**Desktop 4-axis CNC router for schools and makerspaces**

**Who needs it, and why**
- Technical schools and makerspaces want to engrave, drill and lightly mill wood and plastics.
- Many beginners share each machine. It gets knocked, run wrongly and repaired on site.

**Work**
- Working area 300 x 400 mm, with at least 100 mm of vertical travel.
- Flat work up to 80 mm thick, and boxes up to 150 mm high.
- Round work up to 50 mm across, 120 mm long and 1 kg, held by a 10 mm spigot and turned under program control.
- Changing between these jobs may take 15 minutes with hand tools.
- 10 kg on the table.

**Performance**
- Cutters with shanks up to 6 mm; 30 N of cutting force.
- Feed of 2,000 mm/min.
- Returns to a position within 0.05 mm.

**Place and connections**
- Machine, controls and leads fit a bench space 800 mm wide and 750 mm deep, under a shelf at 650 mm.
- 32 kg at most in all, for two people to lift.
- 230 V socket through an IEC C14 inlet, 500 W; USB type B to the computer.
- Work is clamped with M8 cup head bolts to ISO 8678.
- Indoors, in wood and plastic dust.

**Safety**
- One stop button halts every drive. Releasing it, or the return of the mains, must start nothing.
- The controls used while the machine runs stay 100 mm clear of its moving parts (ISO 13854, hand).

**Business**
- 300 a year.
- A low-cost product: price decides most school orders.
- A technician can replace any motor, guide or bearing with hand tools.

## Design

**What moves, and how high**

The bench settles the layout. If the table carried 400 mm of work through 400 mm of travel, it would sweep 800 mm, and I have 750. So the work stays still and a gantry moves over it. The table's length follows: 400 of travel, 2 of overtravel at each end, a cross member 106 long and two 15 mm end plates make 540.

Height is harder. The cutter must reach flat stock near the table and also the top of a 150 mm box. One Z slide for both would have to clear 150 mm instead of 90 and still reach as low, which takes 60 mm more travel. Its rods would be 244 mm clear instead of 184, and so over twice as soft, since bending grows with the cube of the length. I keep 120 mm of travel and make the gantry's height adjustable. With risers, 226 mm is clear and the spindle's nose runs from 160 to 280 above the table. Without feet and risers, the uprights stand on the same ledges and dowels of the cross member and take the same six screws. The bridge is then 136 lower, 90 is clear, and the nose runs from 24 to 144. Flat and round work use this low build.

**Plate, and what it costs in stiffness**

At 300 a year no mould or casting pattern pays, so I want one process for nearly the whole frame. I choose rigid PVC sheet, mostly 15 mm, routed with a 6 mm bit. A drill jig then adds the edge holes, threads and dowel holes. Aluminium would be far stiffer. But a table of 390 x 540 x 15 weighs 4.4 kg in PVC and 8.5 kg in aluminium, before slots, and that one piece would use up the mass I have in hand. Aluminium is also dearer and slower to cut. The router asks for 3.5 mm inside corners, open pockets and few set-ups. Dowels locate the main joints, so that a repaired machine goes back together square.

The table spans 525 mm between the middles of its end plates. With 100 N in the middle, the sheet without its slots sags 100 x 525³ / (48 x 3,000 x 109,700) = 0.9 mm. Two stiffeners, 20 x 32.5, halve that even if their screws carry no shear. With four slots along its whole length the sheet keeps 94,000 of its 109,700 mm⁴, and the stiffeners add 114,400, so the table sags 100 x 525³ / (48 x 3,000 x 208,400) = 0.48 mm. The long slots are 9 wide, so the square neck of an M8 cup head bolt can't turn, and a 3 mm liner closes their grooves from below.

**Three equal drives**

X, Y and Z share one motor, coupling, screw thread and nut. Ball screws would run more easily, but they cost more, and these motors have force to spare. A Tr10 x 2 screw also locks itself, so Z stays up without power. A sprung double brass nut takes up its play. At 30 % efficiency, 0.2 N m at top feed gives 0.3 x 2π x 0.2 / 0.002 = 188 N. In steady feed Z needs the most: 30 N of cutting and about 14 N of weight. The 2,500 mm/min top feed is 1,250 rpm. A flange bearing at the screw's far end takes the thrust, so the coupling carries mainly torque.

The guides are 12 mm hardened rods in blind seats, each drawn home by a screw at both ends. Y has four. The moving mass is some 10.5 kg by estimate, so with the carriage in the middle each carries 26 N and sags 26 x 510³ / (48 x 210,000 x 1,018) = 0.34 mm; two rods would sag twice as far. With the carriage at one end of X, the outer rod there sags about half as much again. Y's rods and screw lie under the table, out of most of the dust. X and Z are open, and rely on the lip seals of their bushes.

The spindle is a bought 300 W brushed motor. At 11,000 rpm it gives 0.26 N m, and 30 N on a 6 mm cutter takes 0.09. Side load can work a drill chuck off its taper, so the cutter sits in an ER11 collet in the spindle's own shaft. I ask for a shaft whose nut ends 63.5 mm below the motor's lower face, which gives the nose the heights above.

**Turning the work**

A 30 N cut on a 50 mm piece needs 30 x 0.025 = 0.75 N m. A small 42 mm stepper holds 0.52 N m at best, so it can't drive the chuck directly. Brass gears of 17 and 68 teeth turn the 0.32 N m that it gives at 1.5 A into about 1.25, or 1.0 running. I cut 0.025 mm off each tooth. That leaves 0.05 mm of play at a 27.2 mm pitch radius, or 0.1 degrees. The shaft runs in a 6001 and a 6000 bearing, set by one nut.

The tailstock slides 125 mm along two cross slots and is clamped through steel bars in the table's underside, which spread the pull of its four studs. From the jaws to its point there is 133 mm.

**Controls out of the gantry's lane**

A control box fixed to the side of the base would be compact, but its buttons would sit where the right riser passes. I make it a separate unit. The lane ends at the riser bolts' heads: 197 + 30 + 1 + 5 = 233 mm from the middle. I add 100 for a hand, 18 for the stop button and 64 to the box's middle, which puts the box at 415. The whole set is then 721 wide.

The stop button lies in the coil of a self-holding relay that feeds the stepper drivers and enables the spindle's relay. Once it drops, only a reset from the computer brings it back. The box's floor is 4 mm aluminium, which cools the spindle supply and carries the earth stud. A fan at the rear, which draws through a foam disc, clears the rest of some 50 W. The air warms by about 11 K, or 21 K if the disc halves the flow.

The X, Z and spindle leads hang in a loop behind the gantry from a clip on the right upright to one on the box. The motors unplug.

**Building and mending it**

The bush blocks, nut bracket and Y screw go into the cross member first, then the rods, then the end plates. Blocks and bracket are screwed down last, once rods and screw have lined them up. The table follows on its dowels. Carriage, slide and bridge are built on the bench, bolted to their legs and stood on the ledges. Headstock, tailstock and box come last. Motors and flange bearings are held by screws and come out with hex keys and a spanner, the rotary axis's motor only once the headstock is taken apart. The pressed-in bushes and the work shaft's bearings need a drift or a vise.

**Check against the brief**

What I call for below and leave to be worked out isn't in the model yet. Its release waits for all of it.

- Working area: met, 300 x 400, with 120 vertical, once headstock, tailstock and work stop are off the table. The area begins 1 mm ahead of the table's front edge.
- Work height: met. 80 mm fits under 90, and 150 under 226. In the low build the nose stops 24 above the table, so thin sheet needs packing or a long cutter. Boxes 90 to 100 mm high need a cutter 30 to 40 mm out of the collet, even with the risers on their second row, 30 lower.
- Round work: met for size in the low build, with 133 mm for 120, jaws that open to the 10 mm spigot, and 5 N of the 1 kg each on chuck and centre. 1.0 N m for 0.75 leaves 0.25 for the fixed centre's friction, which has to be tested.
- Change-over in 15 minutes: to be tested.
- 10 kg on the table: met. It sags about 0.5 mm in the middle, or 1 if creep halves the stiffness, with 1.5 free over the cross member.
- 6 mm shanks, 30 N and feed: met for drive force and speed, at 2,500 mm/min.
- Return within 0.05 mm: to be tested. A quarter step is 0.0025 mm. On a 50 mm round piece the gears' play alone uses 0.05 x 25 / 27.2 = 0.046, so a split, sprung wheel must take it up.
- Bench: met without the hood, at 721 wide, about 670 deep with leads and the gantry at the rear, and 571 high. The hood's side must pass between X motor and stop button, which are 65 mm apart across the bench, so the box has to move outward to leave room for a hand; whether the 79 mm of width left are enough has to be worked out.
- Mass: not yet met. The machine weighs 28 kg, and a hood of 520 x 650 x 580 in 2 mm polycarbonate about 4 before frame and door, so the machine must get lighter.
- Power: to be tested at rated load. 48 V x 8 A plus some 75 W for steppers and losses is about 460 W, but the 75 is a guess. A 9.2 A spindle peak would go slightly over, with 48 x 9.2 + 75 = 517 W, so the speed controller has a current limit. It is set to 8 A, or lower if the measured mains power asks for it.
- Connections: met for the C14 inlet. The board's USB type B socket still has to be drawn behind its window.
- M8 bolts: met for fit, in slots 9 wide. A head bears on only 100 mm² of PVC, so its nut's torque limit has to be worked out. Slots that all began 196 mm behind the table's front edge would serve only the rear half of the working area. So three begin at 130, just behind the rotary axis's fixings, and a fourth at 30, beside the headstock's place. A short one lies between the headstock's screws, and one runs across, 27 behind the edge.
- Dust: to be tested. Without a filter the box's fan would blow wood dust over the boards, so a foam disc, 56 x 6, lies between grille and fan. It is vacuumed through the grille, and changed by taking off the fan. If it halves the 14 m³/h, the air warms by 50 / (1,200 x 7 / 3,600) = 21 K. The box's warming with a dusty disc needs the test, and so do the X and Z nuts, which have no wipers.
- Stop and restart: met by the circuit, to be tested on the first machine, also for how long the unbraked spindle runs on.
- Hand gap: not yet met: 100 mm to the gantry's frame, as long as nobody pushes the box inward. Nothing fixes it to the bench. In the low build the loose X plug and its lead can hang nearer. A bar from the front plate, ahead of the gantry's travel, must hold the box off, and a clip keep plug and lead behind the upright. Where the hood puts the box has to be worked out first, and then how the bar passes the rotary axis's lead and keeps the box from turning.
- Hand-tool repair: not yet met for the work shaft's bearings, since the shaft needs flats to free its chuck by; met for the rest.
- Price: not costed. Parts, labour and hood have to be added up.

The main weakness is stiffness. In the tall build, 30 N along X bends the uprights by roughly 15 x 385³ / (12 x 3,000 x 22,500) = 1.1 mm, against 0.3 in the low one, and the slender rods add to both. This stays open: accurate work needs light finishing cuts, and schools have yet to say whether that will do. If not, the uprights need ribs.

More is unsettled:
- There are no limit switches, so a wrong program pushes an axis against its stop with up to 613 N. That can crush a hand. A clear hood, its door switch in line with the stop button, must cover axes, cutter and handwheel.
- The change-over screws thread straight into PVC, and will relax and wear. They need metal threads, which must fit into 11 mm above the ledges.
- With the tailstock fully out, its handwheel stands 1 mm inside the gantry's path, so it may be touched only at standstill. Wound further back there, it would be struck. A shorter centre, or a stop on its thread, must prevent that.
- The work chuck's right-hand thread could run loose if it isn't tightened hard. So it is run on with medium threadlocker and 10 N m, against the drive's 1.25. Its shaft still needs flats to be held by.
- The hanging motor plugs have no grips for their leads and need them, and in the box some mains cores run, sleeved, close to low-voltage ones. Those mains cores must be tied down on a route of their own. It has still to be found, since the mains switch at the front brings them past the speed controller.

design.py (build123d, millimetres) builds the pieces and their assembly, and ends with product, the parts list, where each made piece names the folder of its shop programs. Its other words: bodies: what moves as one, the first standing still; joins: how the copies of a body hold; joints: a tree, each at 0 in the pose drawn; after: joints that move first; holds_by: the pair that keeps a setting, or hand, or load; flexible: thin and springy; stops: copies that meet at the end of a range; couples: gears, screws, belts and cables; cables: drawn only; order: each copy with the way it comes from, and how far; show: about six seconds of the product at work; comes_out: pulls right out; prop: only held or worked on; in_place: wound, tied or threaded where it sits; carries: the load of its use; yearly: how many are made in a year; spec: the ratings, loads, sizes and flows of such a product; drives: what moves each axis; tools: tool points with their payload; unit: two parts of one bought reducer or screw. Part 1 of 4:

FILE: design.py
"""Desktop 4-axis CNC router of the 3040 class: a moving gantry of routed PVC plate, a rotary axis with tailstock, and its control box."""

import math
from functools import cache

from build123d import *


RIGHT, LEFT, BACK, FRONT, UP, DOWN = (1, 0, 0), (-1, 0, 0), (0, 1, 0), (0, -1, 0), (0, 0, 1), (0, 0, -1)
ABOVE, BELOW = (Align.CENTER, Align.CENTER, Align.MIN), (Align.CENTER, Align.CENTER, Align.MAX)
SIDES = (-1, 1)

# ---------------------------------------------------------------- shop standards
PLATE = 15  # rigid PVC sheet of the frame
THIN_PLATE, THICK_PLATE = 12, 20  # box walls and nut pad; cross member and stiffeners
CORNER_R = 6
INSIDE_R = 3.5  # left by the 6 mm router bit
LEAD_IN = 0.5
PITCH = {3: 0.5, 4: 0.7, 5: 0.8, 6: 1, 8: 1.25, 10: 1.5}
CORE = {3: 2.5, 4: 3.3, 5: 4.2, 6: 5, 8: 6.8, 10: 8.5}
CLEAR = {3: 3.4, 4: 4.5, 5: 5.5, 6: 6.6, 8: 9, 10: 10.2}
SINK_D, SINK_DEPTH = {3: 6.5, 4: 8, 5: 9.5}, {3: 3, 4: 4.5, 5: 5.5}
TAP_DEPTH = {3: 10, 4: 13, 5: 15}
CAP_HEAD = {3: (5.5, 2.5), 4: (7, 3), 5: (8.5, 4), 6: (10, 5)}  # ISO 4762: diameter, key
PAN_HEAD = {3: (5.6, 2.4), 4: (8, 3.1)}  # ISO 7045: diameter, height
NUT = {4: (7, 3.2), 5: (8, 4.7), 8: (13, 6.8), 10: (16, 8.4)}  # ISO 4032: across flats, height
LOCK_NUT_H = {5: 6.2, 8: 9.2, 10: 11.4}  # ISO 7040
BOLT_HEAD = {5: 3.5}  # ISO 4017: height
CUP_HEAD_D = 18  # ISO 8678, M8: the largest head
STUD_D, STUD_L, STUD_METAL_END, STUD_NUT_END = 8, 35, 8, 22  # DIN 938
WASHER_SIZE, WASHER_T = {5: (5.3, 10), 8: (8.4, 16)}, {5: 1, 8: 1.6}  # ISO 7089: bore and diameter; thickness
LOCK_WASHER_T = 0.5
PRESS = 0.1  # of bushes and bearings in PVC, which it strains by 0.5 % at most; each also has a shoulder or a plate behind it
DOWEL_D, DOWEL_L, DOWEL_HOLE_DEPTH = 4, 16, 8.5  # dowels in the butt and lap joints
POCKET_PLAY = 0.1  # across a pocket or slot that locates something

# ---------------------------------------------------------------- guides and drives, the same on X, Y and Z
X_TRAVEL, Y_TRAVEL, Z_TRAVEL = 300, 400, 120
OVERTRAVEL = 2  # from each end of the working travel of X and Y to its stop
TOP_FEED = 2500  # mm a minute
ROD_D, ROD_SEAT = 12, 5  # the rods' ends lie in blind seats
BUSH_D, BUSH_L = 21, 30  # LM12UU
BUSH_LIP, BUSH_LIP_D = 1.5, 14  # closes each bush's seat
MOTOR_SIDE, MOTOR_L, MOTOR_HOLES = 56.4, 56, 47.14  # NEMA 23
MOTOR_FLANGE, MOTOR_REAR_CAP = 5, 12
MOTOR_PILOT_D, MOTOR_PILOT_H = 38.1, 1.6
MOTOR_SHAFT_D, MOTOR_SHAFT_L = 6.35, 21
PILOT_PLAY, PILOT_SEAT_DEPTH = 0.1, 2.5
FLAT_DEPTH, FLAT_L = 0.5, 15
SCREW_D, SCREW_LEAD, SCREW_ROOT_D = 10, 2, 8  # Tr10x2
COUPLING_D, COUPLING_L, COUPLING_SET, COUPLING_GAP = 17, 25, 5, 13  # the gap is from the motor's face
END_FLOAT = 2  # between the shafts' ends, and from the coupling to the screw's shoulder: it takes up the tolerances of plates, motor and bearing
SCREW_START, SCREW_SHOULDER = MOTOR_SHAFT_L + END_FLOAT, COUPLING_GAP + COUPLING_L + END_FLOAT
PASSAGE_D = 20  # clears the coupling and centres the nut
NUT_FLANGE_D, NUT_FLANGE_W, NUT_FLANGE_T, NUT_HOLES = 40, 24, 4, 30  # double nut
NUT_PILOT_H, NUT_SLEEVE_D, NUT_COLLAR_D, NUT_SPRING_L = 1.5, 14.5, 18, 12
# Two-bolt flange bearings: bore, length, bolt pitch, bolt, boss diameter, flange, housing height, height over the collar
KFL000 = dict(bore=10, length=60, pitch=45, bolt=5, boss=36, flange=5.5, high=10.5, collar=15)
KFL08 = dict(bore=8, length=48, pitch=37, bolt=4, boss=27, flange=4.5, high=8.5, collar=13)
COLLAR_WALL, COLLAR_SET, COLLAR_ANGLES = 2.5, 2.2, (0, 120)
COLLAR_GROOVE_W, COLLAR_GROOVE_DEPTH = 3.05, 0.8  # the collar's set screws stand in it, and so carry the thrust by their flanks

# ---------------------------------------------------------------- base
TABLE_W, TABLE_L, TABLE_R = 390, 540, 3
END_H = 60
TABLE_Z = END_H + PLATE
TABLE_SCREWS_X = [57 * k for k in range(-3, 4)]
TABLE_ENDS_Y = (PLATE / 2, TABLE_L - PLATE / 2)
TABLE_DOWEL_X, DOWEL_SLOT_L = 142.5, 6  # an end plate's left dowel stands in a hole of the table, its right one in a slot that takes up their distance
ARCH_X, ARCH_W, ARCH_H, ARCH_R = 99, 62, 9, 8
SLOT_W, KEYHOLE_D = 9, CUP_HEAD_D + 0.5  # for M8 cup head bolts, whose square necks can't turn in the slots
GROOVE_DEPTH = 6  # under each long slot, as wide as its keyhole
LINER_W, LINER_T = 370, 3  # closes the grooves from below, which makes T-slots of them
LONG_SLOTS = [(-79, 130, 508), (-38, 130, 508), (68, 130, 450), (157, 30, 450), (100, 30, 120)]  # x, keyhole, rear end; they pass the rotary axis's fixings
FRONT_SLOT_Y, FRONT_SLOT_L = 27, 127  # runs across, ahead of the tailstock's slots
CROSS_KEYHOLE_X = 27
FIXTURE_HOLES = [(-64, 42), (-34, 42), (-29, 116), (-183, 397), (183, 397)]
STOP_X, STOP_Y, STOP_L, STOP_H = 42.5, 240, 68, 25
STOP_HOLES = (-25, -12, 12, 25)
RIB_X, RIB_L, RIB_H = 124, 509, 32.5  # two stiffeners under table and liner, between the Y bush blocks
RIB_BOTTOM = END_H - LINER_T - RIB_H
RIB_SCREWS = [120 * k for k in range(-2, 3)]
Y_Z = END_H / 2
Y_RODS_X = (-165, -82.5, 82.5, 165)
Y_ROD_L = TABLE_L - 2 * (PLATE - ROD_SEAT)
Y_TIP_L = 11.5  # M8 end of the Y screw

# ---------------------------------------------------------------- gantry
# It stands raised, for tall work: 226 clear, the spindle's nose 160 to 280 over the table. With the risers on their spare row, all is 30 lower.
# For flat work and the rotary axis, the feet come off with their risers, and the uprights take their place: on the same ledges and dowels
# of the cross member, and with the same six screws. The bridge is then UPRIGHT_ROW - CROSS_ROW = 136 lower: 90 is clear, which is 7 over
# the headstock, and the nose goes from 24 to 144 over the table, or down to 29 below the rotary axis.
GANTRY_Y = 397  # middle of the feet, as it stands
SPAN = 394  # between the uprights
FOOT_L, FOOT_TOP, FOOT_R = 110, 105, 4
BLOCK_W, BLOCK_L, BLOCK_H, BLOCK_CENTRE, BLOCK_HOLES = 42, 70, 28, 15, (30.5, 50)  # SC12LUU
BLOCK_Z, BLOCK_STAGGER = Y_Z - BLOCK_CENTRE, 11
BLOCKS = [(x, -BLOCK_STAGGER if abs(x) == max(Y_RODS_X) else BLOCK_STAGGER) for x in Y_RODS_X]
CROSS_L, CROSS_BOTTOM = TABLE_L - 2 * PLATE - Y_TRAVEL - 2 * OVERTRAVEL, 3
CROSS_TOP = CROSS_BOTTOM + THICK_PLATE
NUT_BRACKET_W, NUT_BRACKET_H, NUT_BRACKET_SCREW, NUT_POCKET_FRONT = 62, 32, 24, -31
COUPLING_NOTCH_L = 24
ROW_PITCH, ROW_EDGE = 25, 6
ROW = (-ROW_PITCH, 0, ROW_PITCH)  # the three screws that cross member, feet, risers and uprights share
CROSS_ROW, FOOT_ROW, SPARE_ROW, UPRIGHT_ROW, BOLT_ROW = 18, 98, 128, 154, 182
FOOT_BOTTOM, UPRIGHT_BOTTOM = CROSS_ROW - ROW_EDGE, UPRIGHT_ROW - ROW_EDGE  # either edge stands on the cross member's ledge
GANTRY_DOWELS, LEDGE_DOWEL_SHORT = (-42, 42), 2  # the ledge takes so much less than half a dowel
RISER_BOTTOM, RISER_TOP = 65, 190
LOW_DOWELS_Z, HIGH_DOWELS_Z = 74, 170  # where a riser laps foot and upright
BOLT_COLUMNS, RISER_BOLT_D = (-16, 16), 5
UPRIGHT_KNEE, UPRIGHT_STEP, UPRIGHT_TOP = 205, 232, 492
COLUMN_FRONT, COLUMN_REAR = 13, 93  # behind the middle of the feet
X_OFFSET, X_Z, X_ROD_PITCH = 43, 408, 120
X_Y = GANTRY_Y + X_OFFSET
X_RODS_Z = (X_Z - X_ROD_PITCH / 2, X_Z + X_ROD_PITCH / 2)
X_ROD_L = SPAN + 2 * ROD_SEAT
SCREW_HOLE_D = 13
BEAM_H, BEAM_T, BEAM_Z = 60, 10, 356
BEAM_FRONT = COLUMN_REAR - BEAM_T
TIE_HOLE_X, TIE_HOLE_RISE, TIE_HOLE_D = 144, 13, 5.5
ANGLE_T, ANGLE_LEG, ANGLE_H, ANGLE_R = 1.5, 23, 42, 2
ANGLE_BEAM_HOLES = [(a, h) for a in (8, 17) for h in (-14, 14)]  # from the corner, from the middle
ANGLE_UPRIGHT_HOLES = [(14, -6), (14, 6)]
CONDUIT_D = 16
CONDUIT_Y = GANTRY_Y + COLUMN_REAR + CONDUIT_D / 2 + 1
CONDUIT_Z = BEAM_Z + BEAM_H / 2 + CONDUIT_D / 2 + 1
LEAD_CLIP_Z, LEAD_CLIP_D = 225, 9.7  # grips the three leads that trail from the right upright

# ---------------------------------------------------------------- carriage and slide
CARRIAGE_X, CARRIAGE_W = -6, 80
Z_GAP = 184  # between the end plates
Z_BOTTOM, Z_TOP = X_Z - Z_GAP / 2, X_Z + Z_GAP / 2
SIDE_FRONT, SIDE_REAR = -52, 24  # from the X rods
SIDE_SCREWS, SIDE_DOWEL = (-42, 14), -28
SIDE_X = (CARRIAGE_W - PLATE) / 2
TIE_OFFSET, TIE_RISE, TIE_L = -12, 77, CARRIAGE_W - 2 * PLATE
BUSH_END_X = CARRIAGE_W / 2 - BUSH_LIP
BUSH_SPACER_D, BUSH_SPACER_BORE, BUSH_SPACER_L = 20, 12.5, 2 * (BUSH_END_X - BUSH_L) - 0.2
CLIP_Z, CLIP_DROP, CLIP_POST, CLIP_T = 488, 13, 25, 1  # where the conduit starts
Z_SCREW_OFFSET, Z_ROD_OFFSET, SPINDLE_OFFSET = -37, -71, -114  # from the X rods
Z_ROD_PITCH = 56
Z_ROD_L = Z_GAP + 2 * ROD_SEAT
Z_PLATE_FRONT, Z_PLATE_REAR, Z_PLATE_R = -83, 26, 8
SLIDE_Z, SLIDE_H = 389, 2 * (BUSH_L + BUSH_LIP)
UPPER_CLAMP_Z = SLIDE_Z + SLIDE_H - PLATE
CLAMP_W, CLAMP_FRONT, CLAMP_REAR, CLAMP_BEVEL = 92, -36, 59, 24
LUG_ROOT, LUG_FRONT, PINCH_X, SLIT_W = 26, -22, 36, 2
TONGUE_W, TONGUE_REAR = 46, 92
CLAMP_TIES, CLAMP_TIE_L = [(s * 9, 47) for s in SIDES], SLIDE_H - 2 * PLATE  # two spacers behind the spindle
NUT_PAD_FRONT, NUT_PAD_DOWELS = CLAMP_REAR + 2, [(s * 16, 66) for s in SIDES]  # the pad keeps the Z nut below the coupling
SPINDLE_D, SPINDLE_L, SPINDLE_Z = 52, 88, 371.5
SPINDLE_NOSE_D, SPINDLE_NOSE_L, SPINDLE_SHAFT_D = 24, 10, 10
FAN_CAP_D, FAN_CAP_H, FAN_CAP_GAP = 55, 27, 6.5
COLLET_NOSE_Z, COLLET_SHAFT_D, COLLET_FLATS = 308, 16, 13  # ER11, in the spindle's own shaft
COLLET_NUT_FLATS, COLLET_NUT_L, COLLET_LIP = 17, 11.5, 2.5
COLLET_THREAD_D, COLLET_PITCH = 14, 0.75
COLLET_THREAD_Z = [COLLET_NOSE_Z - SPINDLE_Z + z for z in (3, 13)]  # from the spindle motor's lower face
COLLET_SEAT_D, COLLET_SEAT_L = (11.5, 7.6), 14

# ---------------------------------------------------------------- headstock
A_Y, A_Z = 80, 128
HEAD_FOOT_X, HEAD_FOOT_W, HEAD_FRONT, HEAD_FOOT_L = 57, 93, 25, 95
HEAD_HOLD_DOWN = [(69, 37), (69, 108), (138, 108)]
HEAD_TABLE_DOWELS = [(x, A_Y) for x in (66, 141)]
CHEEK_Z = TABLE_Z + PLATE
HEAD_CHEEK_L, HEAD_CHEEK_TOP, HEAD_GAP = 90, 158, 20
HEAD_CHEEKS_X = (79.5, 79.5 + PLATE + HEAD_GAP)
HEAD_OUTSIDE_X = HEAD_CHEEKS_X[1] + PLATE
HEAD_SPACERS = [(y, z) for y in (-45, 27) for z in (-28, 23)]  # from the axis
HEAD_CHEEK_SCREWS, HEAD_CHEEK_DOWEL = (-32, 12), -10
MODULE, PINION_TEETH, WHEEL_TEETH, BACKLASH = 0.8, 17, 68, 0.025  # off each tooth: 0.1 degrees of play at the work
GEAR_CENTRES = MODULE * (PINION_TEETH + WHEEL_TEETH) / 2
GEAR_X = 103
WHEEL_W, WHEEL_HUB_D, WHEEL_HUB_L = 5, 22, 7.5
PINION_W, PINION_HUB_D, PINION_HUB_L, PINION_SET = 7, 11, 7, 2.8
A_MOTOR_SIDE, A_MOTOR_L, A_MOTOR_HOLES, A_PILOT_D, A_SHAFT_D, A_SHAFT_L = 42.3, 48, 31, 22, 5, 24  # NEMA 17
# A 6001 behind the chuck and a 6000 at the tail, which a self-locking nut draws up to set the preload
NOSE_BEARING, TAIL_BEARING, BEARING_W, BEARING_SHOULDER = dict(bore=12, d=28), dict(bore=10, d=26), 8, 2.5
WHEEL_BORE, SHAFT_THREAD_D = NOSE_BEARING["bore"], TAIL_BEARING["bore"]
SEAT_OVER, JOURNAL_UNDER, DRAW_UP = 0.01, 0.02, 1
NOSE_D, NOSE_L, NOSE_PITCH = 14, 10, 1  # M14x1, for a K01-50 chuck; it is run on with 10 N m, eight times what the drive can give against it
RELIEF_D, RELIEF_W = 12.5, 2
SHAFT_FLANGE_D, SHAFT_FLANGE_T, SHOULDER_D, SHOULDER_L = 27, 4, 16, 4
SHAFT_SPACER_D, SHAFT_SPACER_L, SHAFT_SPACER_BORE = 14, 3, 10.2
SHAFT_THREAD_L, SHAFT_PITCH, SHAFT_FLAT_L = 13, 1, 8
CHUCK_BACK_X = HEAD_CHEEKS_X[0] - SHOULDER_L - SHAFT_FLANGE_T
SHAFT_L = HEAD_OUTSIDE_X + SHAFT_SPACER_L + SHAFT_THREAD_L - CHUCK_BACK_X  # behind the chuck
CHUCK_D, CHUCK_L, SCROLL_L = 50, 21, 6.5
JAW_W, JAW_STEPS = 7, [(11, 10), (18, 5.5), (26, 1.5)]  # out to this radius, this far ahead of the face
PIN_D, PIN_HEAD_D, PIN_HEAD_L, PIN_L = 7, 17, 3.5, 16
PIN_FACE_X = CHUCK_BACK_X - CHUCK_L - JAW_STEPS[0][1] - PIN_HEAD_L
INDEX_RISE, INDEX_OUT = 22, 11  # run in against the wheel, this screw locks the axis; it stands backed off, and has no joint of its own

# ---------------------------------------------------------------- tailstock
TAIL_X, TAIL_FOOT_W, TAIL_FOOT_L = -132.5, 90, 64
TAIL_BOLT_X, TAIL_BOLT_Y = 34.5, 21.5
BAR_W, BAR_T = 18, 8  # a steel bar under each cross slot takes two studs; at 6 N m a nut it presses the PVC with 9 N/mm2
BAR_Z = END_H + 0.5
GUIDE_PIN_D, GUIDE_PIN_OUT, GUIDE_PIN_X = 8, 6, 22  # two pins under the foot run in the front one of the tailstock's two slots, and keep the centre in line
TAIL_CHEEK_L, TAIL_CHEEK_TOP = 60, 153
LOW_TIES, HIGH_TIES = ([(s * TAIL_BOLT_Y, z) for s in SIDES] for z in (-27, 17))  # from the axis; the low ones are sunk, to let the nuts turn
TAIL_TIES = LOW_TIES + HIGH_TIES
TAIL_CHEEK_SCREWS = (-11, 11)
MIDDLE_L, MIDDLE_BOTTOM, MIDDLE_TOP, NOTCH_W, NOTCH_FLOOR = 57, -33, 23, 28, 10
TAIL_BUSH_D, TAIL_BUSH_L = 22, 14  # knurled
CENTRE_D, CENTRE_L, POINT_D, POINT_L, POINT_TIP_D = 10, 103, 8, 15, 0.6
HANDWHEEL_X, HANDWHEEL_D = -196, 50
KNOB_D, KNOB_H, KNOB_HUB_D, KNOB_HUB_H, KNOB_STUD = 32, 21, 12, 10, 30  # DIN 6336, M6
KNOB_THREAD_L, KNOB_DOG = 19.5, 3.5
PAD_D, PAD_L = 4.8, 7  # spares the centre's thread

# ---------------------------------------------------------------- control box
FASCIA_W, FASCIA_H = 146, 83  # its lower edge clears the bench, so that the box stands on its rubber feet
BOX_L, BOX_W, BOX_FOOT_H = 300, 130, 6  # behind the front panel
LID_T, FLOOR_T = 6, 4  # the floor is aluminium, and cools the spindle supply
WALL_X, WALL_L, WALL_H = 58, BOX_L - THIN_PLATE, 66
WALL_IN, WALL_OUT = WALL_X - THIN_PLATE / 2, WALL_X + THIN_PLATE / 2
LANE_X = SPAN / 2 + 2 * PLATE + WASHER_T[5] + RISER_BOLT_D  # the gantry's lane ends at the riser bolts' heads
HAND_GAP = 100  # ISO 13854, for a hand or fist: from the lane to the nearest control
STOP_OUT = 18  # the stop button's head stands furthest out of the left wall
BOX_X, BOX_Y = LANE_X + HAND_GAP + STOP_OUT + WALL_OUT, 35
FLOOR_Z = BOX_FOOT_H + FLOOR_T
BOX_MID = FLOOR_Z + WALL_H / 2
COVER_SCREWS = [(s * WALL_X, y) for s in SIDES for y in (21, 272)]
PANEL_SKIN = 2  # what is left of a wall behind a switch
ROCKER_HOLE_D, ROCKER_RECESS_D = 20, 28  # KCD1
ROCKER_KEY_D, ROCKER_KEY_Y = 3, 9.5  # a notch in the hole's edge, for the rib that keeps the switch from turning
MAINS_X, ROCKER_AT = -20, (90, 57)
STOP_AT, STOP_HOLE_D, STOP_STEM_D, STOP_BODY = (61, 55), 12, 8, (12, 16)  # along the wall, height
SPEED_AT, SPEED_HOLE_D, SPEED_RECESS_D = (65, 31), 7.2, 22
GLAND_AT, GLAND_D, GLAND_PITCH = (36, 24), 12, 1.5
# Some 50 W is lost in the box. The fan blows 14 m3/h in at the rear and out at the front, through 1200 mm2 each, and the air warms by 10 K, or by 21 K if the filter halves the flow
VENT_D, VENT_PITCH, GRILLE_RINGS, GRILLE_D, GRILLE_T = 6.5, 8, 3, 56, 4
FILTER_T = 6  # a foam disc between grille and fan
WALL_VENTS = [(28 + a * VENT_PITCH, BOX_MID + b * VENT_PITCH) for a in range(3) for b in range(-2, 3)]
FLOOR_VENT_W = 4
FLOOR_VENTS = [(x, 10, 12) for x in range(-44, 17, VENT_PITCH)] + [(x, 26, 44) for x in range(22, 47, VENT_PITCH)]  # x, y, length
# Slim supplies: length, width, height, and their screws' pitch
STEPPER_SUPPLY = dict(length=194, width=55, high=26, holes=(186, 46))
SPINDLE_SUPPLY = dict(length=240, width=62, high=31, holes=(232, 53))
SUPPLY_EAR, SUPPLY_END = 2, 20
SPINDLE_SUPPLY_AT, STEPPER_SUPPLY_Y = (-14, 140), 149  # on the floor; on the right wall
PWM_X, PWM_SIZE, PWM_HOLES, PWM_POST = 27, (45, 60), (39, 54), 6  # behind the front panel
POST_STUD = 6
BOARD_AT, BOARD_W, BOARD_L, BOARD_T, BOARD_POST = (-18.5, 190), 86, 160, 1.6, 40
BOARD_Z = FLOOR_Z + BOARD_POST
BOARD_HOLES, BOARD_HOLE_D = [(x, y) for x in (-30, 39) for y in (-76, 31.5, 76)], 3.2
BOARD_GROOVE_H = 8  # the board's left edge reaches into the wall, so that the plugs stand 8 out of it
CHANNELS_Y = [-57 + 24 * k for k in range(4)]  # X, Z, A and Y, from the board's middle
HEADER_X, HEADER_DEPTH, HEADER_H, POLE_PITCH = -33.5, 12, 8.6, 5.08  # Phoenix MSTBA
DRIVER_X, DRIVER_PINS = -16.5, (12.7, 17.78)  # Pololu carrier
SUPPLY_PINS, FAN_PINS = [(23, -74), (23 + POLE_PITCH, -74)], [(-12, 75), (-9.5, 75)]  # minus and plus; plus and minus
STOP_PINS, ROCKER_PINS = ([(x, -75.5), (x + 2.5, -75.5)] for x in (-11, -21))
MAINS_PINS = [(37, 55), (37, 62.5)]  # live from the mains rocker, and on to the spindle supply
PROBE_Y, USB_Y = 43, 61.5  # sockets on the board's left edge
WINDOWS = [(sum(CHANNELS_Y) / 4, 96, 18), (PROBE_Y, 13, 18), (USB_Y, 16, 16)]  # along the board, width, height
PLUG_W, PLUG_NOSE, PLUG_BODY, PLUG_H = 4 * POLE_PITCH, 8, 10, 15
FAN_X, FAN_SIDE, FAN_T, FAN_HOLES, FAN_BORE, FAN_HUB_D = -21, 60, 15, 50, 57, 29
INLET_X, INLET_CUT, INLET_SCREW = 33, (27.5, 32), 20  # IEC C14 with fuse
EARTH_AT = (38, 260)
BOX_CLIP_AT = (256, 24)  # holds the three trailing leads at the left wall
BOX_FEET = [(s * 42, y) for s in SIDES for y in (58, 285)]
SLEEVE_AT, SLEEVE_SIZE, SLEEVE_T, SLEEVE_WINDOW_D = (1, 136), (122, 128), 1.6, 104
LID_TOP = FLOOR_Z + WALL_H + LID_T
WIRE_D, MAINS_WIRE_D, FLEX_D = 1.5, 3, 4.5  # the mains cores are sleeved


# ================================================================ helpers
def place(x, y, z, way=UP, side=None):
    """A location whose z points along way and whose x points along side."""
    return Plane(origin=(x, y, z), x_dir=side, z_dir=way).location


def grid(pitch_x, pitch_y, x=0, y=0):
    return [(x + a * pitch_x / 2, y + b * pitch_y / 2) for a in SIDES for b in SIDES]


def on(z, spots):
    return [(x, y, z) for x, y in spots]


def polar(r, degrees, z=0):
    return r * math.cos(math.radians(degrees)), r * math.sin(math.radians(degrees)), z


def outline(*corners):
    """A polygon from corners (x, y) or (x, y, radius)."""
    area = sum(a[0] * b[1] - b[0] * a[1] for a, b in zip(corners, corners[1:] + corners[:1]))
    with BuildSketch() as shape:
        Polygon(*[c[:2] for c in corners[::1 if area > 0 else -1]], align=None)
        for x, y, r in (c for c in corners if len(c) == 3):
            fillet(shape.vertices().sort_by_distance((x, y, 0))[0], r)
    return shape.sketch


def rectangle(x0, x1, y0, y1, top_r=0, bottom_r=0):
    low, high = ((r,) if r else () for r in (bottom_r, top_r))
    return outline((x0, y0, *low), (x1, y0, *low), (x1, y1, *high), (x0, y1, *high))


def half_section(*corners):
    """The half section (radius, z) of a round piece."""
    return Plane.XZ * outline(*corners)


def drill(points, d, depth, way=UP):
    with Locations(*[place(*p, way) for p in points]):
        Cylinder(d / 2, depth, align=BELOW, mode=Mode.SUBTRACT)


def tap_through(points, m, depth=PLATE, way=UP):
    drill(points, m, depth, way)


def tap_blind(points, m, way=UP, depth=None):
    depth = depth or TAP_DEPTH[m]
    drill(points, m, depth, way)
    drill(points, CORE[m], depth + 3 * PITCH[m], way)


def counterbore(points, m, depth=PLATE, way=UP):
    drill(points, CLEAR[m], depth, way)
    drill(points, SINK_D[m], SINK_DEPTH[m], way)


def seat(points, d, depth, way=UP):
    """A bore that fits, with its lead-in."""
    with Locations(*[place(*p, way) for p in points]):
        Cylinder(d / 2, depth, align=BELOW, mode=Mode.SUBTRACT)
        Cone(d / 2 - LEAD_IN, d / 2 + LEAD_IN, 2 * LEAD_IN, align=BELOW, mode=Mode.SUBTRACT)


def dowel_holes(points, way, depth=DOWEL_HOLE_DEPTH):
    seat(points, DOWEL_D, depth, way)


def dowel_slots(spots):
    """Slots along x in the face at z = 0, as wide as a dowel, with their lead-ins."""
    for over, depth, taper in ((0, DOWEL_HOLE_DEPTH, 0), (2 * LEAD_IN, LEAD_IN, 45)):
        with BuildSketch() as slots:
            with Locations(*spots):
                SlotOverall(DOWEL_SLOT_L + over, DOWEL_D + over)
        extrude(slots.sketch, depth, taper=taper, mode=Mode.SUBTRACT)


def pocket(x0, x1, y0, y1):
    """The sketch of a routed pocket that takes this rectangle; its round corners lie beyond it in y."""
    return rectangle(x0, x1, y0 - INSIDE_R, y1 + INSIDE_R, INSIDE_R, INSIDE_R)


def cut_pockets(pockets, face, way):
    """pockets: (sketch, depth)."""
    for sketch, depth in pockets:
        extrude(Plane.XY.offset(face) * sketch, -depth, dir=way, mode=Mode.SUBTRACT)


def rod_seats(spots, face, way):
    seat(on(face, spots), ROD_D, ROD_SEAT, way)
    drill(on(face, spots), CLEAR[5], PLATE, way)


def bush_seats(spots, face, way):
    seat(on(face, spots), BUSH_D - PRESS, PLATE - BUSH_LIP, way)
    drill(on(face, spots), BUSH_LIP_D, PLATE, way)


def motor_seat(x, y, face, way):
    """Takes a NEMA 23 flange, and lets its coupling through."""
    seat([(x, y, face)], MOTOR_PILOT_D + PILOT_PLAY, PILOT_SEAT_DEPTH, way)
    drill([(x, y, face)], PASSAGE_D, PLATE, way)
    tap_through(on(PLATE, grid(MOTOR_HOLES, MOTOR_HOLES, x, y)), 5)


def hexagon(across_flats, z=0):
    with BuildSketch(Plane.XY.offset(z)) as shape:
        RegularPolygon(across_flats / 2, 6, major_radius=False)
    return shape.sketch


# ================================================================ base
CROSS_SLOTS_Y = [A_Y + s * TAIL_BOLT_Y for s in SIDES]
# Each slot: its keyhole, its direction, the distance to the centre of its other end, its width, and its groove's depth
SLOTS = [((x, start), 90, end - start - SLOT_W / 2, SLOT_W, GROOVE_DEPTH) for x, start, end in LONG_SLOTS]
SLOTS += [((CROSS_KEYHOLE_X, FRONT_SLOT_Y), 180, FRONT_SLOT_L, SLOT_W, GROOVE_DEPTH)]
SLOTS += [((CROSS_KEYHOLE_X, y), 180, CROSS_KEYHOLE_X - TAIL_X + TAIL_BOLT_X, GUIDE_PIN_D + POCKET_PLAY, BAR_Z + BAR_T - END_H) for y in CROSS_SLOTS_Y]
RIB_HOLES = [(s * RIB_X, TABLE_L / 2 + y) for s in SIDES for y in RIB_SCREWS]
TABLE_DOWEL_HOLES, TABLE_DOWEL_SLOTS = ([(s * TABLE_DOWEL_X, y) for y in TABLE_ENDS_Y] for s in SIDES)


def keyhole_slot(keyhole, angle, length, width):
    with BuildSketch() as slot:
        with Locations(Location(keyhole, angle)):
            Circle(KEYHOLE_D / 2)
            with Locations((length / 2, 0)):
                SlotCenterToCenter(length, width)
    return slot.sketch


def table_grooves():
    return [(keyhole_slot(*line, KEYHOLE_D), depth) for *line, _, depth in SLOTS]


def make_table():
    with BuildPart() as table:
        extrude(rectangle(-TABLE_W / 2, TABLE_W / 2, 0, TABLE_L, TABLE_R, TABLE_R), PLATE)
        cut_pockets(table_grooves() + [(keyhole_slot(*slot), PLATE) for *slot, _ in SLOTS], 0, DOWN)
        drill([(x, y, PLATE) for x in TABLE_SCREWS_X for y in TABLE_ENDS_Y], CLEAR[5], PLATE)
        tap_through(on(PLATE, FIXTURE_HOLES + [(STOP_X, STOP_Y + y) for y in STOP_HOLES]), 5)
        tap_through(on(PLATE, HEAD_HOLD_DOWN), 6)
        dowel_holes(on(PLATE, HEAD_TABLE_DOWELS), UP)
        dowel_holes(on(0, TABLE_DOWEL_HOLES), DOWN)
        dowel_slots(TABLE_DOWEL_SLOTS)
        tap_blind(on(0, RIB_HOLES), 4, DOWN, 10.2)
    return table.part


def make_table_liner():
    with BuildPart() as liner:
        extrude(rectangle(-LINER_W / 2, LINER_W / 2, (TABLE_L - RIB_L) / 2, (TABLE_L + RIB_L) / 2, TABLE_R, TABLE_R), LINER_T)
        drill(on(LINER_T, RIB_HOLES), CLEAR[4], LINER_T)
        drill(on(LINER_T, HEAD_HOLD_DOWN), CLEAR[6], LINER_T)  # for the headstock screws' tips
    return liner.part


def make_stiffener():
    with BuildPart() as rib:
        extrude(rectangle(-RIB_L / 2, RIB_L / 2, 0, RIB_H, bottom_r=CORNER_R), THICK_PLATE)
        counterbore([(x, 0, THICK_PLATE / 2) for x in RIB_SCREWS], 4, RIB_H, FRONT)
    return rib.part


def end_plate_blank():
    """What the front and rear plates share; the face at z = PLATE looks inward."""
    arches = []
    for x in (-ARCH_X, ARCH_X):
        arches += [(x - ARCH_W / 2, 0), (x - ARCH_W / 2, ARCH_H, ARCH_R), (x + ARCH_W / 2, ARCH_H, ARCH_R), (x + ARCH_W / 2, 0)]
    extrude(outline((-TABLE_W / 2, 0), *arches, (TABLE_W / 2, 0), (TABLE_W / 2, END_H), (-TABLE_W / 2, END_H)), PLATE)
    rod_seats([(x, Y_Z) for x in Y_RODS_X], PLATE, UP)
    tap_blind([(x, END_H, PLATE / 2) for x in TABLE_SCREWS_X], 5, BACK, 13)
    dowel_holes([(s * TABLE_DOWEL_X, END_H, PLATE / 2) for s in SIDES], BACK)


def make_front_plate():
    with BuildPart() as plate:
        end_plate_blank()
        drill([(0, Y_Z, PLATE)], SCREW_HOLE_D, PLATE)
        tap_through([(s * KFL000["pitch"] / 2, Y_Z, PLATE) for s in SIDES], 5)
    return plate.part


def make_rear_plate():
    with BuildPart() as plate:
        end_plate_blank()
        motor_seat(0, Y_Z, 0, DOWN)
    return plate.part


def make_work_stop():
    with BuildPart() as stop:
        extrude(rectangle(-STOP_L / 2, STOP_L / 2, 0, STOP_H), PLATE)
        counterbore([(x, STOP_H, PLATE / 2) for x in STOP_HOLES], 5, STOP_H, BACK)
    return stop.part


def guide_rod(length):
    with BuildPart() as rod:
        Cylinder(ROD_D / 2, length, align=ABOVE)
        chamfer(rod.edges().filter_by(GeomType.CIRCLE), LEAD_IN)
        tap_blind([(0, 0, length)], 5, UP)
        tap_blind([(0, 0, 0)], 5, DOWN)
    return rod.part


def make_y_rod():
    return guide_rod(Y_ROD_L)


def make_x_rod():
    return guide_rod(X_ROD_L)


def make_z_rod():
    return guide_rod(Z_ROD_L)


def make_coupling():
    with BuildPart() as coupling:
        Cylinder(COUPLING_D / 2, COUPLING_L, align=ABOVE)
        chamfer(coupling.edges().filter_by(GeomType.CIRCLE), LEAD_IN)
        seat([(0, 0, COUPLING_L)], MOTOR_SHAFT_D, COUPLING_L, UP)
        seat([(0, 0, 0)], MOTOR_SHAFT_D, COUPLING_L / 2, DOWN)
        tap_through([(COUPLING_D / 2, 0, z) for z in (COUPLING_SET, COUPLING_L - COUPLING_SET)], 4, COUPLING_D / 2, RIGHT)
    return coupling.part


# ================================================================ gantry
# Upright plates are drawn with x toward the rear, from the middle of the feet, and y the height above the bench.
BLOCK_SCREWS = [spot for x, y in BLOCKS for spot in grid(*BLOCK_HOLES, x, y)]
X_MOTOR_SCREWS = grid(MOTOR_HOLES, MOTOR_HOLES, X_OFFSET, X_Z)
LEDGE_DOWELS = [(s * (SPAN + PLATE) / 2, y) for s in SIDES for y in GANTRY_DOWELS]


def cross_member_pockets():
    """They line up the bush blocks and the nut bracket; the rebate at each end leaves the ledge."""
    block, bracket, deep, edge = (BLOCK_W + POCKET_PLAY) / 2, (NUT_BRACKET_W + POCKET_PLAY) / 2, CROSS_TOP - BLOCK_Z, CROSS_L / 2 + 1
    pockets = [(pocket(x - block, x + block, y - BLOCK_L / 2, max(y + BLOCK_L / 2, ROW_PITCH + INSIDE_R)), deep) for x, y in BLOCKS]  # the ledge screws' holes end in the outer ones
    pockets += [(pocket(-bracket, bracket, NUT_POCKET_FRONT, PLATE / 2), deep)]
    return pockets + [(pocket(*sorted((s * SPAN / 2, s * (SPAN / 2 + PLATE + INSIDE_R))), -edge, edge), CROSS_TOP - FOOT_BOTTOM) for s in SIDES]


def make_cross_member():
    end, rear, notch = SPAN / 2 + PLATE, CROSS_L / 2, PASSAGE_D / 2
    with BuildPart() as member:
        extrude(outline((-end, -rear), (end, -rear), (end, rear), (notch, rear), (notch, rear - COUPLING_NOTCH_L, INSIDE_R),
                        (-notch, rear - COUPLING_NOTCH_L, INSIDE_R), (-notch, rear), (-end, rear)), THICK_PLATE)
        cut_pockets(cross_member_pockets(), THICK_PLATE, UP)
        counterbore(on(0, BLOCK_SCREWS + [(s * NUT_BRACKET_SCREW, 0) for s in SIDES]), 5, THICK_PLATE, DOWN)
        for s, way in zip(SIDES, (LEFT, RIGHT)):
            tap_through([(s * SPAN / 2, y, CROSS_ROW - CROSS_BOTTOM) for y in ROW], 5, PLATE, way)
        dowel_holes(on(FOOT_BOTTOM - CROSS_BOTTOM, LEDGE_DOWELS), UP, DOWEL_HOLE_DEPTH - LEDGE_DOWEL_SHORT)
    return member.part


def make_nut_bracket():
    with BuildPart() as bracket:
        extrude(rectangle(-NUT_BRACKET_W / 2, NUT_BRACKET_W / 2, 0, NUT_BRACKET_H, CORNER_R), PLATE)
        seat([(0, BLOCK_CENTRE, PLATE)], PASSAGE_D, PLATE)
        tap_through([(s * NUT_HOLES / 2, BLOCK_CENTRE, PLATE) for s in SIDES], 4)
        tap_blind([(s * NUT_BRACKET_SCREW, 0, PLATE / 2) for s in SIDES], 5, FRONT, 16)
    return bracket.part


def ledge_fixing(row):
    """What a foot and an upright share: the row of three screws, and two dowel holes in the edge below it."""
    drill([(x, row, PLATE) for x in ROW], CLEAR[5], PLATE)
    dowel_holes([(x, row - ROW_EDGE, PLATE / 2) for x in GANTRY_DOWELS], FRONT, DOWEL_HOLE_DEPTH + LEDGE_DOWEL_SHORT)


def make_gantry_foot():
    """The face at z = 0 looks inward."""
    with BuildPart() as foot:
        extrude(rectangle(-FOOT_L / 2, FOOT_L / 2, FOOT_BOTTOM, FOOT_TOP, FOOT_R), PLATE)
        ledge_fixing(CROSS_ROW)
        tap_through([(x, FOOT_ROW, PLATE) for x in ROW], 5)
        dowel_holes([(x, LOW_DOWELS_Z - drop, PLATE) for x in GANTRY_DOWELS for drop in (0, SPARE_ROW - FOOT_ROW)], UP)
    return foot.part


def make_riser():
    """The face at z = 0 looks inward."""
    with BuildPart() as riser:
        extrude(rectangle(-FOOT_L / 2, FOOT_L / 2, RISER_BOTTOM, RISER_TOP, FOOT_R, FOOT_R), PLATE)
        drill([(x, row, PLATE) for x in ROW for row in (FOOT_ROW, SPARE_ROW)], CLEAR[5], PLATE)
        drill([(x, BOLT_ROW, PLATE) for x in BOLT_COLUMNS], CLEAR[5], PLATE)
        dowel_holes([(x, z, 0) for x in GANTRY_DOWELS for z in (LOW_DOWELS_Z, HIGH_DOWELS_Z)], DOWN)
    return riser.part


def upright_blank(inner_face, inward, outward):
    extrude(outline((-FOOT_L / 2, UPRIGHT_BOTTOM, FOOT_R), (FOOT_L / 2, UPRIGHT_BOTTOM, 10), (COLUMN_REAR, UPRIGHT_KNEE, 30),
                    (COLUMN_REAR, UPRIGHT_TOP, 12), (COLUMN_FRONT, UPRIGHT_TOP, 12), (COLUMN_FRONT, UPRIGHT_STEP, 20),
                    (-FOOT_L / 2, UPRIGHT_STEP, CORNER_R)), PLATE)
    rod_seats([(X_OFFSET, z) for z in X_RODS_Z], inner_face, inward)
    ledge_fixing(UPRIGHT_ROW)
    dowel_holes([(x, HIGH_DOWELS_Z, PLATE - inner_face) for x in GANTRY_DOWELS], outward)
    drill([(x, BOLT_ROW, PLATE) for x in BOLT_COLUMNS], CLEAR[5], PLATE)
    tap_through([(BEAM_FRONT - a, BEAM_Z + h, PLATE) for a, h in ANGLE_UPRIGHT_HOLES], 3)


def make_left_upright():
    with BuildPart() as upright:
        upright_blank(PLATE, UP, DOWN)
        drill([(X_OFFSET, X_Z, PLATE)], SCREW_HOLE_D, PLATE)
        tap_through([(X_OFFSET, X_Z + s * KFL000["pitch"] / 2, PLATE) for s in SIDES], 5)
        tap_through(on(PLATE, X_MOTOR_SCREWS[-1:]), 5)  # spare, for a cable clip
    return upright.part


def make_right_upright():
    with BuildPart() as upright:
        upright_blank(0, DOWN, UP)
        motor_seat(X_OFFSET, X_Z, PLATE, UP)
        tap_blind([(COLUMN_REAR, LEAD_CLIP_Z, PLATE / 2)], 3, RIGHT)
    return upright.part


def make_rear_beam():
    with BuildPart() as beam:
        extrude(rectangle(-SPAN / 2, SPAN / 2, -BEAM_H / 2, BEAM_H / 2), BEAM_T)
        tap_through([(s * (SPAN / 2 - a), h, BEAM_T) for s in SIDES for a, h in ANGLE_BEAM_HOLES], 3, BEAM_T)
        drill([(TIE_HOLE_X, TIE_HOLE_RISE, BEAM_T)], TIE_HOLE_D, BEAM_T)
    return beam.part


def make_beam_bracket():
    """The outer corner lies on the y axis; the leg along x lies on the beam."""
    with BuildPart() as bracket:
        section = outline((0, 0, 2 * ANGLE_T), (ANGLE_LEG, 0), (ANGLE_LEG, ANGLE_T), (ANGLE_T, ANGLE_T, ANGLE_T), (ANGLE_T, ANGLE_LEG), (0, ANGLE_LEG))
        extrude(Plane.XZ * section, ANGLE_H / 2, both=True)
        tips = [e for e in bracket.edges().filter_by(GeomType.LINE) if abs(e.length - ANGLE_T) < 1e-6]
        fillet(tips, ANGLE_R)
        drill([(a, h, ANGLE_T) for a, h in ANGLE_BEAM_HOLES], CLEAR[3], ANGLE_T)
        drill([(ANGLE_T, h, a) for a, h in ANGLE_UPRIGHT_HOLES], CLEAR[3], ANGLE_T, RIGHT)
    return bracket.part


# ================================================================ carriage and slide
# The end plates are drawn from the X rods' plane, the clamps from the spindle's axis.
TIES_Z = (X_Z - TIE_RISE, X_Z + TIE_RISE)
Z_RODS = [(s * Z_ROD_PITCH / 2, Z_ROD_OFFSET) for s in SIDES]
Z_PLATE_SCREWS = [(s * SIDE_X, y) for s in SIDES for y in SIDE_SCREWS]
Z_PLATE_DOWELS = [(s * SIDE_X, SIDE_DOWEL) for s in SIDES]


def make_carriage_side():
    """The face at z = 0 looks inward; the left side is the right one upside down."""
    with BuildPart() as side:
        extrude(rectangle(SIDE_FRONT, SIDE_REAR, Z_BOTTOM, Z_TOP), PLATE)
        bush_seats([(0, z) for z in X_RODS_Z], 0, DOWN)
        seat([(0, X_Z, 0)], PASSAGE_D, PLATE, DOWN)
        tap_through([(0, X_Z + s * NUT_HOLES / 2, PLATE) for s in SIDES], 4)
        drill([(TIE_OFFSET, z, PLATE) for z in TIES_Z], CLEAR[5], PLATE)
        for z, way in ((Z_BOTTOM, FRONT), (Z_TOP, BACK)):
            tap_blind([(y, z, PLATE / 2) for y in SIDE_SCREWS], 5, way, 13)
            dowel_holes([(SIDE_DOWEL, z, PLATE / 2)], way)
        tap_blind([(SIDE_REAR, CLIP_Z - CLIP_DROP, PLATE / 2)], 3, RIGHT)
    return side.part


def make_bush_spacer():  # keeps two X bushes against their lips
    with BuildPart() as spacer:
        Cylinder(BUSH_SPACER_D / 2, BUSH_SPACER_L, align=ABOVE)
        drill([(0, 0, BUSH_SPACER_L)], BUSH_SPACER_BORE, BUSH_SPACER_L)
    return spacer.part


def z_plate_blank(inner_face, inward, outward):
    extrude(rectangle(-CARRIAGE_W / 2, CARRIAGE_W / 2, Z_PLATE_FRONT, Z_PLATE_REAR, FOOT_R, Z_PLATE_R), PLATE)
    rod_seats(Z_RODS, inner_face, inward)
    counterbore(on(PLATE - inner_face, Z_RODS + Z_PLATE_SCREWS), 5, PLATE, outward)
    dowel_holes(on(inner_face, Z_PLATE_DOWELS), inward)


def make_z_top_plate():
    with BuildPart() as plate:
        z_plate_blank(0, DOWN, UP)
        motor_seat(0, Z_SCREW_OFFSET, PLATE, UP)
    return plate.part


def make_z_bottom_plate():
    with BuildPart() as plate:
        z_plate_blank(PLATE, UP, DOWN)
        tap_through([(s * KFL08["pitch"] / 2, Z_SCREW_OFFSET, PLATE) for s in SIDES], 4)
    return plate.part


def clamp_blank(tongue, slit, inner_face, inward, outward):
    """The clamps face each other, tied by two spacers, and their bushes meet end to end."""
    half = CLAMP_W / 2
    extrude(outline((CLAMP_BEVEL - half, CLAMP_FRONT, CORNER_R), (LUG_ROOT, CLAMP_FRONT, 3), (LUG_ROOT, LUG_FRONT, INSIDE_R), (half, LUG_FRONT, 2),
                    (half, CLAMP_REAR, FOOT_R), *tongue, (-half, CLAMP_REAR, FOOT_R), (-half, CLAMP_FRONT + CLAMP_BEVEL, CORNER_R)), PLATE)
    seat([(0, 0, PLATE)], SPINDLE_D, PLATE)
    bush_seats([(x, y - SPINDLE_OFFSET) for x, y in Z_RODS], inner_face, inward)
    counterbore(on(PLATE - inner_face, CLAMP_TIES), 5, PLATE, outward)
    tap_blind([(PINCH_X, LUG_FRONT, PLATE / 2)], 5, FRONT, TAP_DEPTH[5] - LUG_FRONT + SLIT_W / 2)
    drill([(PINCH_X, LUG_FRONT, PLATE / 2)], CLEAR[5], -LUG_FRONT, FRONT)
    if slit:
        Box(half, SLIT_W, PLATE, align=(Align.MIN, Align.CENTER, Align.MIN), mode=Mode.SUBTRACT)


def make_lower_clamp(slit=True):
    with BuildPart() as clamp:
        clamp_blank([], slit, PLATE, UP, DOWN)
    return clamp.part


def make_upper_clamp(slit=True):
    half, screw = TONGUE_W / 2, Z_SCREW_OFFSET - SPINDLE_OFFSET
    with BuildPart() as clamp:
        clamp_blank([(half, CLAMP_REAR, INSIDE_R), (half, TONGUE_REAR, CORNER_R), (-half, TONGUE_REAR, CORNER_R), (-half, CLAMP_REAR, INSIDE_R)], slit, 0, DOWN, UP)
        seat([(0, screw, 0)], PASSAGE_D, PLATE, DOWN)
        tap_through([(s * NUT_HOLES / 2, screw, PLATE) for s in SIDES], 4)
        dowel_holes(on(0, NUT_PAD_DOWELS), DOWN)
    return clamp.part

def make_nut_pad():
    screw = Z_SCREW_OFFSET - SPINDLE_OFFSET
    with BuildPart() as pad:
        extrude(rectangle(-TONGUE_W / 2, TONGUE_W / 2, NUT_PAD_FRONT, TONGUE_REAR, CORNER_R, FOOT_R), THIN_PLATE)
        seat([(0, screw, 0)], PASSAGE_D, THIN_PLATE, DOWN)
        drill([(s * NUT_HOLES / 2, screw, THIN_PLATE) for s in SIDES], CLEAR[4], THIN_PLATE)
        dowel_holes(on(THIN_PLATE, NUT_PAD_DOWELS), UP)
    return pad.part


# ================================================================ headstock
# Cheeks are drawn from the work's axis, x toward the rear and y up.
CHEEK_BOTTOM = CHEEK_Z - A_Z
A_MOTOR_SCREWS = grid(A_MOTOR_HOLES, A_MOTOR_HOLES, -GEAR_CENTRES, 0)
HEAD_FOOT_SCREWS = [(x + PLATE / 2, A_Y + y) for x in HEAD_CHEEKS_X for y in HEAD_CHEEK_SCREWS]
HEAD_FOOT_DOWELS = [(x + PLATE / 2, A_Y + HEAD_CHEEK_DOWEL) for x in HEAD_CHEEKS_X]
WHEEL_SET_X = GEAR_X - WHEEL_HUB_L / 2


def make_headstock_foot():
    with BuildPart() as foot:
        extrude(rectangle(HEAD_FOOT_X, HEAD_FOOT_X + HEAD_FOOT_W, HEAD_FRONT, HEAD_FRONT + HEAD_FOOT_L, CORNER_R, CORNER_R), PLATE)
        drill(on(PLATE, HEAD_HOLD_DOWN), CLEAR[6], PLATE)
        counterbore(on(0, HEAD_FOOT_SCREWS), 5, PLATE, DOWN)
        dowel_holes(on(PLATE, HEAD_FOOT_DOWELS), UP)
        dowel_holes(on(0, HEAD_TABLE_DOWELS), DOWN)
    return foot.part


def head_cheek_blank(bearing, outer_face, outward):
    extrude(rectangle(HEAD_FRONT - A_Y, HEAD_FRONT - A_Y + HEAD_CHEEK_L, CHEEK_BOTTOM, HEAD_CHEEK_TOP - A_Z, CORNER_R), PLATE)
    seat([(0, 0, outer_face)], bearing["d"] - PRESS, BEARING_W, outward)
    drill([(0, 0, outer_face)], bearing["d"] - 2 * BEARING_SHOULDER, PLATE, outward)
    counterbore(on(outer_face, HEAD_SPACERS), 5, PLATE, outward)
    tap_blind([(x, CHEEK_BOTTOM, PLATE / 2) for x in HEAD_CHEEK_SCREWS], 5, FRONT, 13)
    dowel_holes([(HEAD_CHEEK_DOWEL, CHEEK_BOTTOM, PLATE / 2)], FRONT)


def make_chuck_cheek():
    with BuildPart() as cheek:
        head_cheek_blank(NOSE_BEARING, 0, DOWN)
    return cheek.part


def make_motor_cheek():
    with BuildPart() as cheek:
        head_cheek_blank(TAIL_BEARING, PLATE, UP)
        seat([(-GEAR_CENTRES, 0, PLATE)], A_PILOT_D + PILOT_PLAY, PLATE)  # NEMA 17
        counterbore(on(0, A_MOTOR_SCREWS), 3, PLATE, DOWN)
        tap_through([(0, INDEX_RISE, PLATE)], 5)
    return cheek.part


def work_shaft_profile():
    """(radius, z) from the nose to the tail; z = 0 is the face that the chuck seats on."""
    nose, shoulder, c = NOSE_D / 2, SHAFT_FLANGE_T + SHOULDER_L, 0.8
    corners = [(nose - c, -NOSE_L), (nose, c - NOSE_L), (nose, -RELIEF_W), (RELIEF_D / 2, -RELIEF_W), (RELIEF_D / 2, 0), (SHAFT_FLANGE_D / 2, 0),
               (SHAFT_FLANGE_D / 2, SHAFT_FLANGE_T), (SHOULDER_D / 2, SHAFT_FLANGE_T), (SHOULDER_D / 2, shoulder)]
    tail_seat_end = HEAD_OUTSIDE_X - CHUCK_BACK_X
    step = tail_seat_end - BEARING_W - DRAW_UP
    # Each bearing's seat, and the thinner length that it passes on its way there
    for bearing, start, seat_end, end, edge in ((NOSE_BEARING, shoulder, shoulder + BEARING_W, step, LEAD_IN), (TAIL_BEARING, step, tail_seat_end, SHAFT_L, c)):
        tight, free = (bearing["bore"] + SEAT_OVER) / 2, (bearing["bore"] - JOURNAL_UNDER) / 2
        corners += [(tight, start), (tight, seat_end), (free, seat_end + LEAD_IN), (free, end - edge), (free - edge, end)]
    return corners


def make_work_shaft():
    with BuildPart() as shaft:
        revolve(half_section((0, -NOSE_L), *work_shaft_profile(), (0, SHAFT_L)), Axis.Z)
        with Locations((WHEEL_BORE / 2 - FLAT_DEPTH, 0, WHEEL_SET_X - CHUCK_BACK_X)):
            Box(WHEEL_BORE, WHEEL_BORE, SHAFT_FLAT_L, align=(Align.MIN, Align.CENTER, Align.CENTER), mode=Mode.SUBTRACT)
    return shaft.part


def make_shaft_spacer():  # bears on the inner ring only
    with BuildPart() as spacer:
        Cylinder(SHAFT_SPACER_D / 2, SHAFT_SPACER_L, align=ABOVE)
        drill([(0, 0, SHAFT_SPACER_L)], SHAFT_SPACER_BORE, SHAFT_SPACER_L)
    return spacer.part


def gear_outline(teeth):
    """Involute teeth of 20 degrees; the first lies on the x axis."""
    pitch_r = MODULE * teeth / 2
    base_r, root_r, tip_r = pitch_r * math.cos(math.radians(20)), pitch_r - 1.25 * MODULE, pitch_r + MODULE
    involute = lambda r: math.tan(a := math.acos(min(base_r / r, 1))) - a
    half = lambda r: (math.pi * MODULE / 2 - BACKLASH) / (2 * pitch_r) + involute(pitch_r) - involute(r)
    foot_r = max(base_r, root_r)
    with BuildSketch() as shape:
        with BuildLine():
            for k in range(teeth):
                spot = lambda r, s, n=k: (r * math.cos(a := 2 * math.pi * n / teeth + s * half(r)), r * math.sin(a))
                for s in SIDES:
                    ThreePointArc(spot(foot_r, s), spot(pitch_r, s), spot(tip_r, s))
                    if foot_r > root_r:
                        Line(spot(root_r, s), spot(foot_r, s))
                Line(spot(tip_r, -1), spot(tip_r, 1))
                Line(spot(root_r, 1), spot(root_r, -1, k + 1))
        make_face()
    return shape.sketch


def make_gear_wheel():
    with BuildPart() as wheel:
        extrude(gear_outline(WHEEL_TEETH), WHEEL_W, dir=UP)
        Cylinder(WHEEL_HUB_D / 2, WHEEL_HUB_L, align=BELOW)
        seat([(0, 0, -WHEEL_HUB_L)], WHEEL_BORE, WHEEL_HUB_L + WHEEL_W, DOWN)
        tap_through([(WHEEL_HUB_D / 2, 0, -WHEEL_HUB_L / 2)], 4, WHEEL_HUB_D / 2, RIGHT)
    return wheel.part


def make_pinion():
    with BuildPart() as pinion:
        extrude(gear_outline(PINION_TEETH), PINION_W, dir=UP)
        Cylinder(PINION_HUB_D / 2, PINION_W + PINION_HUB_L, align=ABOVE)
        seat([(0, 0, PINION_W + PINION_HUB_L)], A_SHAFT_D, PINION_W + PINION_HUB_L)
        tap_through([(PINION_HUB_D / 2, 0, PINION_W + PINION_SET)], 3, PINION_HUB_D / 2, RIGHT)
    return pinion.part


# ================================================================ tailstock
TAIL_BOLTS = grid(2 * TAIL_BOLT_X, 2 * TAIL_BOLT_Y)
TAIL_FOOT_SCREWS = [(s * PLATE, y) for s in SIDES for y in TAIL_CHEEK_SCREWS]
TAIL_FOOT_DOWELS = [(s * PLATE, 0) for s in SIDES]
GUIDE_PINS = [(s * GUIDE_PIN_X, -TAIL_BOLT_Y) for s in SIDES]


def make_tailstock_foot():
    with BuildPart() as foot:
        extrude(rectangle(-TAIL_FOOT_W / 2, TAIL_FOOT_W / 2, -TAIL_FOOT_L / 2, TAIL_FOOT_L / 2, CORNER_R, CORNER_R), PLATE)
        drill(on(PLATE, TAIL_BOLTS), CLEAR[8], PLATE)
        counterbore(on(0, TAIL_FOOT_SCREWS), 5, PLATE, DOWN)
        dowel_holes(on(PLATE, TAIL_FOOT_DOWELS), UP)
        seat(on(0, GUIDE_PINS), GUIDE_PIN_D, DOWEL_L - GUIDE_PIN_OUT, DOWN)
    return foot.part


def make_clamp_bar():
    with BuildPart() as bar:
        with BuildSketch():
            SlotCenterToCenter(2 * TAIL_BOLT_X, BAR_W)
        extrude(amount=BAR_T)
        tap_through([(s * TAIL_BOLT_X, 0, BAR_T) for s in SIDES], STUD_D, BAR_T)
    return bar.part


def tail_cheek_blank():
    extrude(rectangle(-TAIL_CHEEK_L / 2, TAIL_CHEEK_L / 2, CHEEK_BOTTOM, TAIL_CHEEK_TOP - A_Z, CORNER_R), PLATE)
    tap_blind([(x, CHEEK_BOTTOM, PLATE / 2) for x in TAIL_CHEEK_SCREWS], 5, FRONT, 13)
    dowel_holes([(0, CHEEK_BOTTOM, PLATE / 2)], FRONT)


def make_guide_cheek():
    with BuildPart() as cheek:
        tail_cheek_blank()
        drill(on(PLATE, HIGH_TIES), CLEAR[5], PLATE)
        counterbore(on(0, LOW_TIES), 5, PLATE, DOWN)
        drill([(0, 0, PLATE)], CLEAR[10], PLATE)
    return cheek.part


def make_bush_cheek():
    with BuildPart() as cheek:
        tail_cheek_blank()
        tap_through(on(PLATE, TAIL_TIES), 5)
        seat([(0, 0, PLATE)], TAIL_BUSH_D, PLATE)
    return cheek.part
